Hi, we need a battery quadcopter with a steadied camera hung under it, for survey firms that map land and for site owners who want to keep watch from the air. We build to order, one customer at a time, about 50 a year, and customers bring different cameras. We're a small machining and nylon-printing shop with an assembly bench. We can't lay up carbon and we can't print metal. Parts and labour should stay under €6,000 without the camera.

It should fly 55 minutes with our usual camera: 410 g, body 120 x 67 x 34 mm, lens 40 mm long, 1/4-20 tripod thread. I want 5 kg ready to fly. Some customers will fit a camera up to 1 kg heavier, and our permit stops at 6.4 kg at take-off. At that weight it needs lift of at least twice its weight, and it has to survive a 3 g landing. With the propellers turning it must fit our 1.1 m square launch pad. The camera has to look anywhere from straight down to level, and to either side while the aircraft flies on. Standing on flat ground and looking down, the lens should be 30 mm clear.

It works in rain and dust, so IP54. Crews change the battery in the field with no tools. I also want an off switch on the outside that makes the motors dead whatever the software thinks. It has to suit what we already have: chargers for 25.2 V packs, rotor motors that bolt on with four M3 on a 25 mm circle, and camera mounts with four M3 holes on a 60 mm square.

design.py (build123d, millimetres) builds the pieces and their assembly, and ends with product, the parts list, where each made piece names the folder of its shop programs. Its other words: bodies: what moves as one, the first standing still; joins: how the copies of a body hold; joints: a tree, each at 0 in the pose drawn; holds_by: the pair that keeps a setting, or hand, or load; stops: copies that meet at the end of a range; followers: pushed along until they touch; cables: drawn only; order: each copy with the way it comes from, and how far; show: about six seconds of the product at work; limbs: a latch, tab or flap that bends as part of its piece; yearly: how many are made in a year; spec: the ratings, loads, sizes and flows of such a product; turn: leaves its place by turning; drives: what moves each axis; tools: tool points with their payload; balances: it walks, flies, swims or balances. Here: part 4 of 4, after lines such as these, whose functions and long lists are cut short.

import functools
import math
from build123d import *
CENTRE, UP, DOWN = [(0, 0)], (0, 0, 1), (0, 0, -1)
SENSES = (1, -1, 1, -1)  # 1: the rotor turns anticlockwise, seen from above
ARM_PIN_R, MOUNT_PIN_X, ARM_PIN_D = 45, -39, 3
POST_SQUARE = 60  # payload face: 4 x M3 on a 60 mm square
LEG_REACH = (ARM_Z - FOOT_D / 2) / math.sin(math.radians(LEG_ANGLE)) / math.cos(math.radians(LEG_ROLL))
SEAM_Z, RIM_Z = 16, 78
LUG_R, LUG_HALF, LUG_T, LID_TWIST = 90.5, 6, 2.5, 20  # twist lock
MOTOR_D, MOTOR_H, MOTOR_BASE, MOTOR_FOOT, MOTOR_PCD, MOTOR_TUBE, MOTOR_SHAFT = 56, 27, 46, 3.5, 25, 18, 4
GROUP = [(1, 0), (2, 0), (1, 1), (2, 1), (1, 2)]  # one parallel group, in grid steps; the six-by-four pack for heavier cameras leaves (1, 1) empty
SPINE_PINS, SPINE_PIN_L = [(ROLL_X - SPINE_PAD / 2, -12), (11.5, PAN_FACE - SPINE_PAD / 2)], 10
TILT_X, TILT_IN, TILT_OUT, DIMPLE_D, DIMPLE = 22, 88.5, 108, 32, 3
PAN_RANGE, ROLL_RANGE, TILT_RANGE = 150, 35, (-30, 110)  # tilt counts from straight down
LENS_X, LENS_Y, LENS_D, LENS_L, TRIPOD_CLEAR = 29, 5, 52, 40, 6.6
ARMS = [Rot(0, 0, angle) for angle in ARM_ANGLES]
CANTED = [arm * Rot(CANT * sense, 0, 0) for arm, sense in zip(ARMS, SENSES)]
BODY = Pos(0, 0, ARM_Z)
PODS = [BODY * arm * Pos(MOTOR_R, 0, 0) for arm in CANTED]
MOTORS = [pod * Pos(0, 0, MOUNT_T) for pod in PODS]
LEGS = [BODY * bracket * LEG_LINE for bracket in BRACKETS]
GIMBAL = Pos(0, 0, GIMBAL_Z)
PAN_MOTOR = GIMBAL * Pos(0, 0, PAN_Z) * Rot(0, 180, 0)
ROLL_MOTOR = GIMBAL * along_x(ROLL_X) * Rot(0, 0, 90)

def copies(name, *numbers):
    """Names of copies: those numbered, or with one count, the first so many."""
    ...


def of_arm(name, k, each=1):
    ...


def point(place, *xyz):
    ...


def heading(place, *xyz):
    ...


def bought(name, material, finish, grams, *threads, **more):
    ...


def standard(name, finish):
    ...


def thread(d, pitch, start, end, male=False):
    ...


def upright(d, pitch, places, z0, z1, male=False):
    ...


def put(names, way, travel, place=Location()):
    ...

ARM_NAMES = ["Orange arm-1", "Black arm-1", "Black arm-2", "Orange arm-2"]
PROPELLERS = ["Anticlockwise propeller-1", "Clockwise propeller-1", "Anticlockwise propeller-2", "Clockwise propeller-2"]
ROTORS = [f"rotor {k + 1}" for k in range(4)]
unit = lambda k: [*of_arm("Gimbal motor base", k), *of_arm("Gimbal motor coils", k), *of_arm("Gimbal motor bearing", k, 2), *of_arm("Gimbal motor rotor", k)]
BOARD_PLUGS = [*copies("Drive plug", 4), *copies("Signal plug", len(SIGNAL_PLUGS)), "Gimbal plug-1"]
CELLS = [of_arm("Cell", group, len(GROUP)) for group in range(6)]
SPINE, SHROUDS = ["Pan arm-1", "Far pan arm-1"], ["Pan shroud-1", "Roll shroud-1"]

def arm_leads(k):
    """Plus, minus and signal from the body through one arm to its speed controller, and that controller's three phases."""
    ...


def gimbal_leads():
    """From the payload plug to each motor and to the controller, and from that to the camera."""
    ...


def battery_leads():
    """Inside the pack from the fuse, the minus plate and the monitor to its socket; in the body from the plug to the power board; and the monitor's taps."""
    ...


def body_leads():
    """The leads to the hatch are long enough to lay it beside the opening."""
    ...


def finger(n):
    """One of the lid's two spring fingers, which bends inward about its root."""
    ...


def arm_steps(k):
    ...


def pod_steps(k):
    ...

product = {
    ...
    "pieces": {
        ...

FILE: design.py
        "Camera": bought("mirrorless camera, 24 megapixels, with 20 mm lens", "magnesium and glass",
                         "#17171a plastic", 410, thread(6.35, 1.27, (0, LENS_Y, 0), (6, LENS_Y, 0))),
        "Camera screw": bought("camera screw 1/4-20 UNC x 10, low head with hexagon socket", "stainless steel 303", "stainless steel", 4.4, *upright(6.35, 1.27, CENTRE, 0, -10, True)),
        "Battery screw": bought("knurled thumb screw M4 x 8, with collar, head 16 x 9.5", "stainless steel 303",
                                "stainless steel", 8, *upright(4, 0.7, CENTRE, 0, -8, True)),  # the shut lid keeps it from backing out
        "Tilt bearing outer ring": standard("BEARING 686", "steel"),
        "Tilt bearing inner ring": standard("BEARING 686", "steel"),
        "Arm pin": standard("ISO2338 3x26", "stainless steel"),
        "Mount pin": standard("ISO2338 3x24", "stainless steel"),
        "Pan arm pin": standard(f"ISO2338 {ARM_PIN_D}x{SPINE_PIN_L}", "stainless steel"),
        "Propeller screw": standard("ISO7380 M3x14", "blackened steel"),
        "Tilt stop": standard("ISO2338 4x14", "stainless steel"),
        # Screws in metal, spacers, leg sockets and the tilt pivot go in with medium threadlocker.
        **{name: standard(size, "blackened stainless steel") for size, names in {
            "ISO7380 M2.5x5": ["Controller screw", "Flight controller screw"],
            "ISO7380 M3x6": ["Web screw", "Upper damper screw", "Lower damper screw", "Pan motor screw", "Hatch screw", "Lower catch screw"],
            "ISO7380 M3x8": ["Base motor screw", "Rotor screw", "Case screw", "Upper catch screw"],
            "ISO7380 M3x10": ["Pan rotor screw", "Roll motor screw", "Tilt rotor screw"],
            "ISO7380 M3x12": ["Payload screw"],
            "ISO7380 M4x8": ["Post screw"],
            "ISO4762 M3x8": ["Cup screw"],
            "ISO4762 M2.5x8": ["Idler cheek screw", "Drive cheek screw"],
            "ISO10642 M3x6": ["Motor screw"],
            "ISO10642 M3x8": ["Tray screw", "Plug screw"],
            "TAPPING 2.2x6.5": ["Base screw", "Board screw"],
            "TAPPING 2.2x9.5": ["Cowl screw", "Strut screw", "Dome screw", "Socket screw"],
            "TAPPING 2.2x13": ["Cover screw"],
            "ISO4032 M3": ["Pan stop nut"]}.items() for name in names},
    },
    "bodies": {
        "frame": ["Core-1"],
        **{rotor: [*of_arm("Motor bell", k), PROPELLERS[k], *of_arm("Hub plate", k), *of_arm("Propeller screw", k, 2)] for k, rotor in enumerate(ROTORS)},
        "pan": [*SPINE, *copies("Pan arm pin", 2), *SHROUDS, unit(0)[-1], *unit(1)[:-1], *copies("Joint cap", 2), *copies("Pan rotor screw", 4), *copies("Roll motor screw", 4)],
        "roll": ["Yoke-1", unit(1)[-1], *unit(2)[:-1], "Hub cover-1", *copies("Tilt cap", 2), *copies("Rotor screw", 4),
                 *copies("Base motor screw", 4), "Tilt bearing outer ring-1"],
        "tilt": ["Camera plate-1", unit(2)[-1], "Drive cheek-1", "Cable bush-1", "Idler cheek-1", "Tilt pivot-1", "Tilt stop-1", "Tilt bearing inner ring-1",
                 "Camera-1", "Camera pad-1", "Camera screw-1", "Controller case-1", "Case gasket-1", *copies("Case grommet", 2), "Gimbal controller-1",
                 *copies("Tilt rotor screw", 4), *copies("Drive cheek screw", 2), *copies("Idler cheek screw", 2),
                 *copies("Board screw", 3), *copies("Case screw", 2)],
        "lid": ["Lid-1"],
    },
    "joins": [
        *[[a, b, "glue"] for k, arm in enumerate(ARM_NAMES) for n in [k + 1] for a, b in (
            (arm, "Core-1"), (f"Arm liner-{n}", arm), (arm, f"Arm collar-{n}"), (f"Arm collar-{n}", "Lower shell-1"), (arm, f"Leg bracket-{n}"),
            (arm, f"Motor mount-{n}"), (f"Leg-{n}", f"Leg socket-{n}"), (f"Foot-{n}", f"Leg-{n}"))],
        *[[pin, "Core-1", "glue"] for pin in copies("Arm pin", 4)],
        *[[f"{name}-{n}", f"Motor mount-{n}", "glue"] for name in ("Mount pin", "Arm seal") for n in (1, 2, 3, 4)],
        ["Hatch seal-1", "Lower shell-1", "glue"], *[[insert, "Lower shell-1", "press"] for insert in copies("Hatch insert", 6)],
        ["Upper shell-1", "Lower shell-1", "glue"], ["Lid ring-1", "Upper shell-1", "glue"], ["Lid seal-1", "Lid ring-1", "glue"],
        ["Seal film-1", "Lid seal-1", "glue"],  # the film is etched and self-adhesive on its underside
        ["Antenna base-1", "Antenna strut-1", "glue"], ["Antenna dome-1", "Antenna base-1", "glue"],  # a bead of sealant that peels off; the screws hold
        ["Static port-1", "Antenna base-1", "glue"], ["Battery pad-1", "Battery tray-1", "glue"],
        ["Battery monitor-1", "Cell holder-1", "glue"], ["Battery fuse-1", "Cell holder-2", "glue"],
        *[[piece, holder, "glue"] for piece in [*copies("Cell", 6 * len(GROUP)), "Battery tub-1"] for holder in copies("Cell holder", 2)],
        *[[cell, f"Bus plate-{n + 1}", "weld"] for n in range(5) for cell in CELLS[n] + CELLS[n + 1]],  # by laser, a ring of milliseconds round each eye: the cell stays cold
        *[[cell, plate, "weld"] for group, plate in ((0, "Plus plate-1"), (5, "Minus plate-1")) for cell in CELLS[group]],
        ["Battery fuse-1", "Plus plate-1", "solder"],  # fuse, leads and taps are soldered to the plates before these meet the cells
        *[[ball, panel, "snap"] for ball in copies("Avionics damper", 4) for panel in ("Power board-1", "Avionics plate-1")],
        *[[plug, "Power board-1", "solder"] for plug in BOARD_PLUGS],
        ["Antenna patch-1", "Satellite receiver-1", "glue"],
        ["Telemetry radio-1", "Belly hatch-1", "glue"], ["Control receiver-1", "Belly hatch-1", "glue"],  # double-sided tape
        [*SPINE, "glue"], *[[piece, half, "glue"] for piece in [*copies("Pan arm pin", 2), *SHROUDS] for half in SPINE],
        *[[cap, limb, "snap"] for cap, limb in zip([*copies("Joint cap", 2), *copies("Tilt cap", 2)], [*SHROUDS, "Yoke-1", "Yoke-1"])],
        ["Hub cover-1", "Yoke-1", "glue"],  # a ring of double-sided tape
        ["Tilt bearing outer ring-1", "Yoke-1", "glue"], ["Tilt stop-1", "Idler cheek-1", "glue"],
        ["Camera pad-1", "Camera plate-1", "glue"], ["Case gasket-1", "Camera plate-1", "glue"], ["Pan seal-1", "Gimbal plate-1", "glue"],
        ["Cable bush-1", "Drive cheek-1", "press"],
    ],
    "joints": [
        *[{"name": rotor, "type": "hinge", "on": "frame", "moves": rotor, "at": point(motor), "axis": heading(motor, *UP)} for rotor, motor in zip(ROTORS, MOTORS)],
        {"name": "pan", "type": "hinge", "on": "frame", "moves": "pan", "at": point(PAN_MOTOR), "axis": [0, 0, 1], "range": [-PAN_RANGE, PAN_RANGE]},
        {"name": "roll", "type": "hinge", "on": "pan", "moves": "roll", "at": point(ROLL_MOTOR), "axis": [1, 0, 0], "range": [-ROLL_RANGE, ROLL_RANGE]},
        {"name": "tilt", "type": "hinge", "on": "roll", "moves": "tilt", "at": point(GIMBAL, TILT_X, 0, 0), "axis": [0, -1, 0], "range": list(TILT_RANGE)},
        {"name": "lid", "type": "hinge", "on": "frame", "moves": "lid", "at": point(BODY, 0, 0, RIM_Z),
         "axis": [0, 0, 1], "range": [0, LID_TWIST], "holds_by": ["Lid-1", "Lid ring-1"]},  # a bayonet that lifts off at the end of its twist
    ],
    "stops": [{"joint": "lid", "at": at, "between": ["Lid-1", "Lid ring-1"]} for at in (0, LID_TWIST)],
    "limbs": [finger(n) for n in (0, 1)],
    "followers": [{"joint": f"finger {n}", "between": [f"finger {n}", "Lid ring-1"], "toward": -1} for n in (1, 2)],
    "drives": [
        *[{"joint": rotor, "by": [f"Motor base-{k + 1}", f"Motor bell-{k + 1}"], "rated": 0.45, "peak": 0.9, "speed": 38400, "brake": False}
          for k, rotor in enumerate(ROTORS)],
        *[{"joint": joint, "by": [unit(k)[0], unit(k)[-1]], "rated": 0.2, "peak": 0.4, "speed": 90, "brake": False}
          for k, joint in enumerate(("pan", "roll", "tilt"))],
    ],
    "tools": [{"on": "Camera plate-1", "at": point(GIMBAL, TILT_X, 0, 0), "payload_kg": 1}],  # a camera up to 1 kg heavier in this one's place, balanced by the slots; a large one tilts only near straight down, and 0.65 kg more makes the take-off mass of 6.4 kg
    "balances": True,
    # Battery rail: 6 x 5 cells, 21.6 V (25.2 V full), 648 Wh, 16 milliohm; 26 A in hover, 31 A at 6.4 kg, 143 A for seconds at full thrust.
    #   The monitor balances the groups and sends their volts and temperatures over the data bus; the flight controller warns, and lands before they run flat or pass 55 C.
    #   Nothing opens in flight but the fuse, on a short, and the main switch, on the transmitter's stop. Only with the rotors disarmed does the monitor open its keep-on contact, at 3 V a cell; on the charger it stops the charge.
    # Main switch: six transistors in the minus rail of the power board. Their gates are fed through the latching arming button and that contact; while the rotors are armed,
    #   the flight controller feeds them by a second path on the board, and a capacitor bridges half a second without either. The button's other contact shorts the gates, with no
    #   software between: with the button out, drives and avionics are dead and its ring is dark. The transmitter's stop switch disarms in the air.
    #   It also has a channel of its own, on a spare wire in the receiver's and the supply's leads, past the flight controller to a pulse switch on the board. That fires an
    #   optically coupled thyristor across the gates, which leaves 1 V there where the transistors need 2, and which is fed through the button and so holds until that is out.
    #   Without a link the receiver sends no pulses on that channel. The motors have no brakes.
    #   The switch closes softly, so that the drives' capacitors charge with a few amperes.
    #   Each rotor: XT60 and two 16 AWG leads through its arm to a 40 A speed controller, three phases on to the motor; its signal lead comes from the flight controller.
    # 5 V, two regulators of 2 A joined by ideal diodes: flight controller (JST-GH, with the battery's volts and amperes), and from it the satellite receiver and both radios.
    # Gimbal: the battery's volts through a 3 A fuse, a CLIK-Mate plug, 22 AWG wires and the sealed payload socket; its three motors at their peak, with drivers and encoders, and the controller,
    #   which feeds and fires the camera, take 42 W, 2.3 A at 18 V. A supply pair each, and a pair for the data bus. The plug's jacket and the splice behind it are left out
    "cables": [*[lead for k in range(4) for lead in arm_leads(k)], *battery_leads(), *body_leads(), *gimbal_leads()],
    "order": [
        {"put": ["Lower shell-1"]}, put(copies("Hatch insert", 6), DOWN, 10), put("Hatch seal-1", DOWN, 10),
        put("Arming button-1", (0, 1, 0), 40), put("Button nut-1", (0, -1, 0), 35),
        put("Strut seal-1", (1, 0, 0), 10), put("Antenna strut-1", (1, 0, 0), 20), put(copies("Strut screw", 2), (-1, 0, 0), 15),
        *[put(f"Arm collar-{k + 1}", (1, 0, 0), 20, ARMS[k]) for k in range(4)],
        *arm_steps(0), {"put": ["Core-1"], "path": [point(ARMS[0], -45, 0, 0), [0, 0, 50]]}, *[step for k in (1, 2, 3) for step in arm_steps(k)],
        *[put(of_arm("Arm pin", k), UP, 30, CANTED[k]) for k in range(4)], put("Battery post-1", UP, 10), put("Post screw-1", DOWN, 35),
        *[step for k in range(4) for step in (put(of_arm("Leg", k), UP, 30, LEGS[k]), put(of_arm("Foot", k), UP, 20, LEGS[k]))],
        *[step for k in range(4) for step in pod_steps(k)],
        put(copies("Board spacer", 4), DOWN, 60), put(copies("Tray spacer", 5), UP, 20), put("Web screw-1", DOWN, 20),
        {"group": "avionics", "steps": [
            {"put": ["Power board-1"]}, put(BOARD_PLUGS, DOWN, 10),
            put(copies("Avionics damper", 4), DOWN, 10),
            {"group": "shelf", "steps": [{"put": ["Avionics plate-1"]}, put("Flight controller-1", DOWN, 10),
                                         put(copies("Flight controller screw", 4), UP, 10)]},
            put("@shelf", DOWN, 15)]},
        put("@avionics", DOWN, 50), put(copies("Hatch spacer", 4), DOWN, 40),
        {"group": "tray", "steps": [{"put": ["Battery tray-1"]}, put("Battery plug-1", DOWN, 22), put(copies("Plug screw", 2), UP, 15)]},
        put("@tray", UP, 80), put(copies("Tray screw", 5), UP, 15), put("Battery pad-1", UP, 80),  # the plug's leads enter the board, and are soldered from below
        {"group": "crown", "steps": [{"put": ["Upper shell-1"]}, put("Lid ring-1", DOWN, 70), put("Lid seal-1", UP, 10), put("Seal film-1", UP, 10)]}, put("@crown", UP, 80),
        put("Antenna base-1", UP, 10), put(copies("Base screw", 2), UP, 15), put("Static port-1", UP, 10),
        put("Satellite receiver-1", UP, 10), put("Antenna patch-1", UP, 10),
        put("Antenna dome-1", UP, 20), put(copies("Dome screw", 4), DOWN, 15),
        {"group": "hatch", "steps": [
            {"put": ["Belly hatch-1"]}, put(["Telemetry radio-1", "Control receiver-1"], UP, 10),
            put([*copies("Aerial", 2), "Vent-1", "Payload socket-1"], DOWN, 30), put([*copies("Aerial nut", 2), "Vent nut-1", "Socket nut-1"], UP, 25)]},
        put("@hatch", DOWN, 30), put(copies("Hatch screw", 6), DOWN, 10),
        {"group": "payload mount", "steps": [{"put": ["Payload plate-1"]}, put([*copies("Gimbal damper", 4), *copies("Catch post", 2)], DOWN, 10),
                                             put([*copies("Upper damper screw", 4), *copies("Upper catch screw", 2)], UP, 10)]},
        put("@payload mount", DOWN, 15), put(copies("Payload screw", 4), DOWN, 20),
        {"group": "gimbal", "steps": [
            {"put": ["Gimbal plate-1"]}, put(unit(0), DOWN, 10), put(copies("Pan motor screw", 4), UP, 10),
            put("Pan stop-1", DOWN, 20), put("Pan stop nut-1", UP, 10), put("Pan seal-1", UP, 10),
            {"group": "pan arm", "steps": [{"put": ["Pan arm-1"]}, put(copies("Pan arm pin", 2), (0, 1, 0), 10), put("Far pan arm-1", (0, 1, 0), 10),
                                           put("Roll shroud-1", DOWN, 65), put("Pan shroud-1", (1, 0, 0), 50)]},
            put("@pan arm", DOWN, 25), put(copies("Pan rotor screw", 4), DOWN, 20), put("Joint cap-1", DOWN, 15),
            put(unit(1), (1, 0, 0), 15), put(copies("Roll motor screw", 4), (-1, 0, 0), 20), put("Joint cap-2", (-1, 0, 0), 15),
            put("Yoke-1", (1, 0, 0), 15), put(copies("Rotor screw", 4), (1, 0, 0), 20), put("Hub cover-1", (1, 0, 0), 15),
            {"group": "cradle", "steps": [
                {"put": ["Camera plate-1"]}, put("Camera pad-1", (1, 0, 0), 10), put("Case gasket-1", (-1, 0, 0), 10), put("Drive cheek-1", (0, 1, 0), 10),
                put(copies("Drive cheek screw", 2), (0, 1, 0), 15),
                put("Cable bush-1", (0, -1, 0), 10), put(unit(2), (0, 1, 0), 10), put(copies("Tilt rotor screw", 4), (0, -1, 0), 15),
                put("Idler cheek-1", (0, -1, 0), 10), put(copies("Idler cheek screw", 2), (0, -1, 0), 15),
                {"group": "controller", "steps": [{"put": ["Controller case-1"]}, put(copies("Case grommet", 2), (0, 1, 0), 10),
                                                  put("Gimbal controller-1", (1, 0, 0), 15), put(copies("Board screw", 3), (1, 0, 0), 15)]},
                put("@controller", (-1, 0, 0), 10), put(copies("Case screw", 2), (-1, 0, 0), 20)]},
            {"put": ["@cradle"], "path": [[0, -2.2, 0], [80, 0, 0]]}, put(copies("Base motor screw", 4), (0, 1, 0), 25),
            put(["Tilt bearing outer ring-1", "Tilt bearing inner ring-1"], (0, -1, 0), 20), put(["Tilt pivot-1", "Tilt stop-1"], (0, -1, 0), 35),
            put("Tilt cap-1", (0, 1, 0), 15), put("Tilt cap-2", (0, -1, 0), 15)]},
        put("@gimbal", DOWN, 15), put(copies("Lower damper screw", 4), DOWN, 10),
        put(copies("Catch washer", 2), DOWN, 10), put(copies("Lower catch screw", 2), DOWN, 10), put("Payload plug-1", DOWN, 10),
        put("Camera-1", (1, 0, 0), 50), put("Camera screw-1", (-1, 0, 0), 12),
        {"group": "battery", "steps": [
            {"put": ["Battery tub-1"]},
            {"group": "cells", "steps": [  # wired on the bench, with the socket's leads and the monitor's taps
                {"put": ["Cell holder-1"]}, put([cell for group in CELLS for cell in group], UP, 25), put("Cell holder-2", UP, 25), put("Battery monitor-1", UP, 60),
                put("Cell insulator-1", DOWN, 10), put("Cell insulator-2", UP, 10),
                put(copies("Bus plate", 1, 3, 5), DOWN, 10), put([*copies("Bus plate", 2, 4), "Minus plate-1"], UP, 10),
                {"group": "plus", "steps": [{"put": ["Plus plate-1"]}, put("Battery fuse-1", DOWN, 10)]}, put("@plus", UP, 40)]},
            put("@cells", UP, 75), put("Battery socket-1", UP, 75), put(copies("Socket screw", 2), UP, 15),
            put("Battery cover-1", UP, 40), put("Battery strap-1", UP, 10), put("Strap clamp-1", UP, 10), put(copies("Cover screw", 3), UP, 15)]},
        put("@battery", UP, 80), put("Battery screw-1", UP, 20),
        {**put("Lid-1", UP, 25), "turn": {"at": point(BODY), "axis": [0, 0, 1], "angle": LID_TWIST}},
        *[put(names, UP, 20, PODS[k]) for k in range(4) for names in (PROPELLERS[k], of_arm("Hub plate", k), of_arm("Propeller screw", k, 2))],
    ],
    "show": [
        {"move": {**{rotor: 720 * turns * sense for rotor, sense in zip(ROTORS, SENSES)}, "pan": pan, "roll": roll, "tilt": tilt}, "seconds": 1.2, "steady": True}
        for turns, (pan, roll, tilt) in enumerate([(0, 0, 70), (80, 15, 90), (0, -15, 60), (-80, 0, -25), (0, 0, 0)], 1)
    ],
    "spec": {"grams": 5000, "volts": 25.2, "ip": 54, "mates": [["Payload plate-1", f"holes {POST_SQUARE}"], ["Motor mount-1", f"PCD {MOTOR_PCD}"]],
             "loads": [{"on": "Motor mount-1", "newtons": 39, "way": list(UP), "at": point(MOTORS[0])},  # full thrust, alike on all four
                       {"on": "Foot-1", "newtons": 47, "way": list(UP), "at": point(LEGS[0], 0, 0, LEG_REACH)}]},  # a landing of 3 g at the take-off mass, alike on all four
}
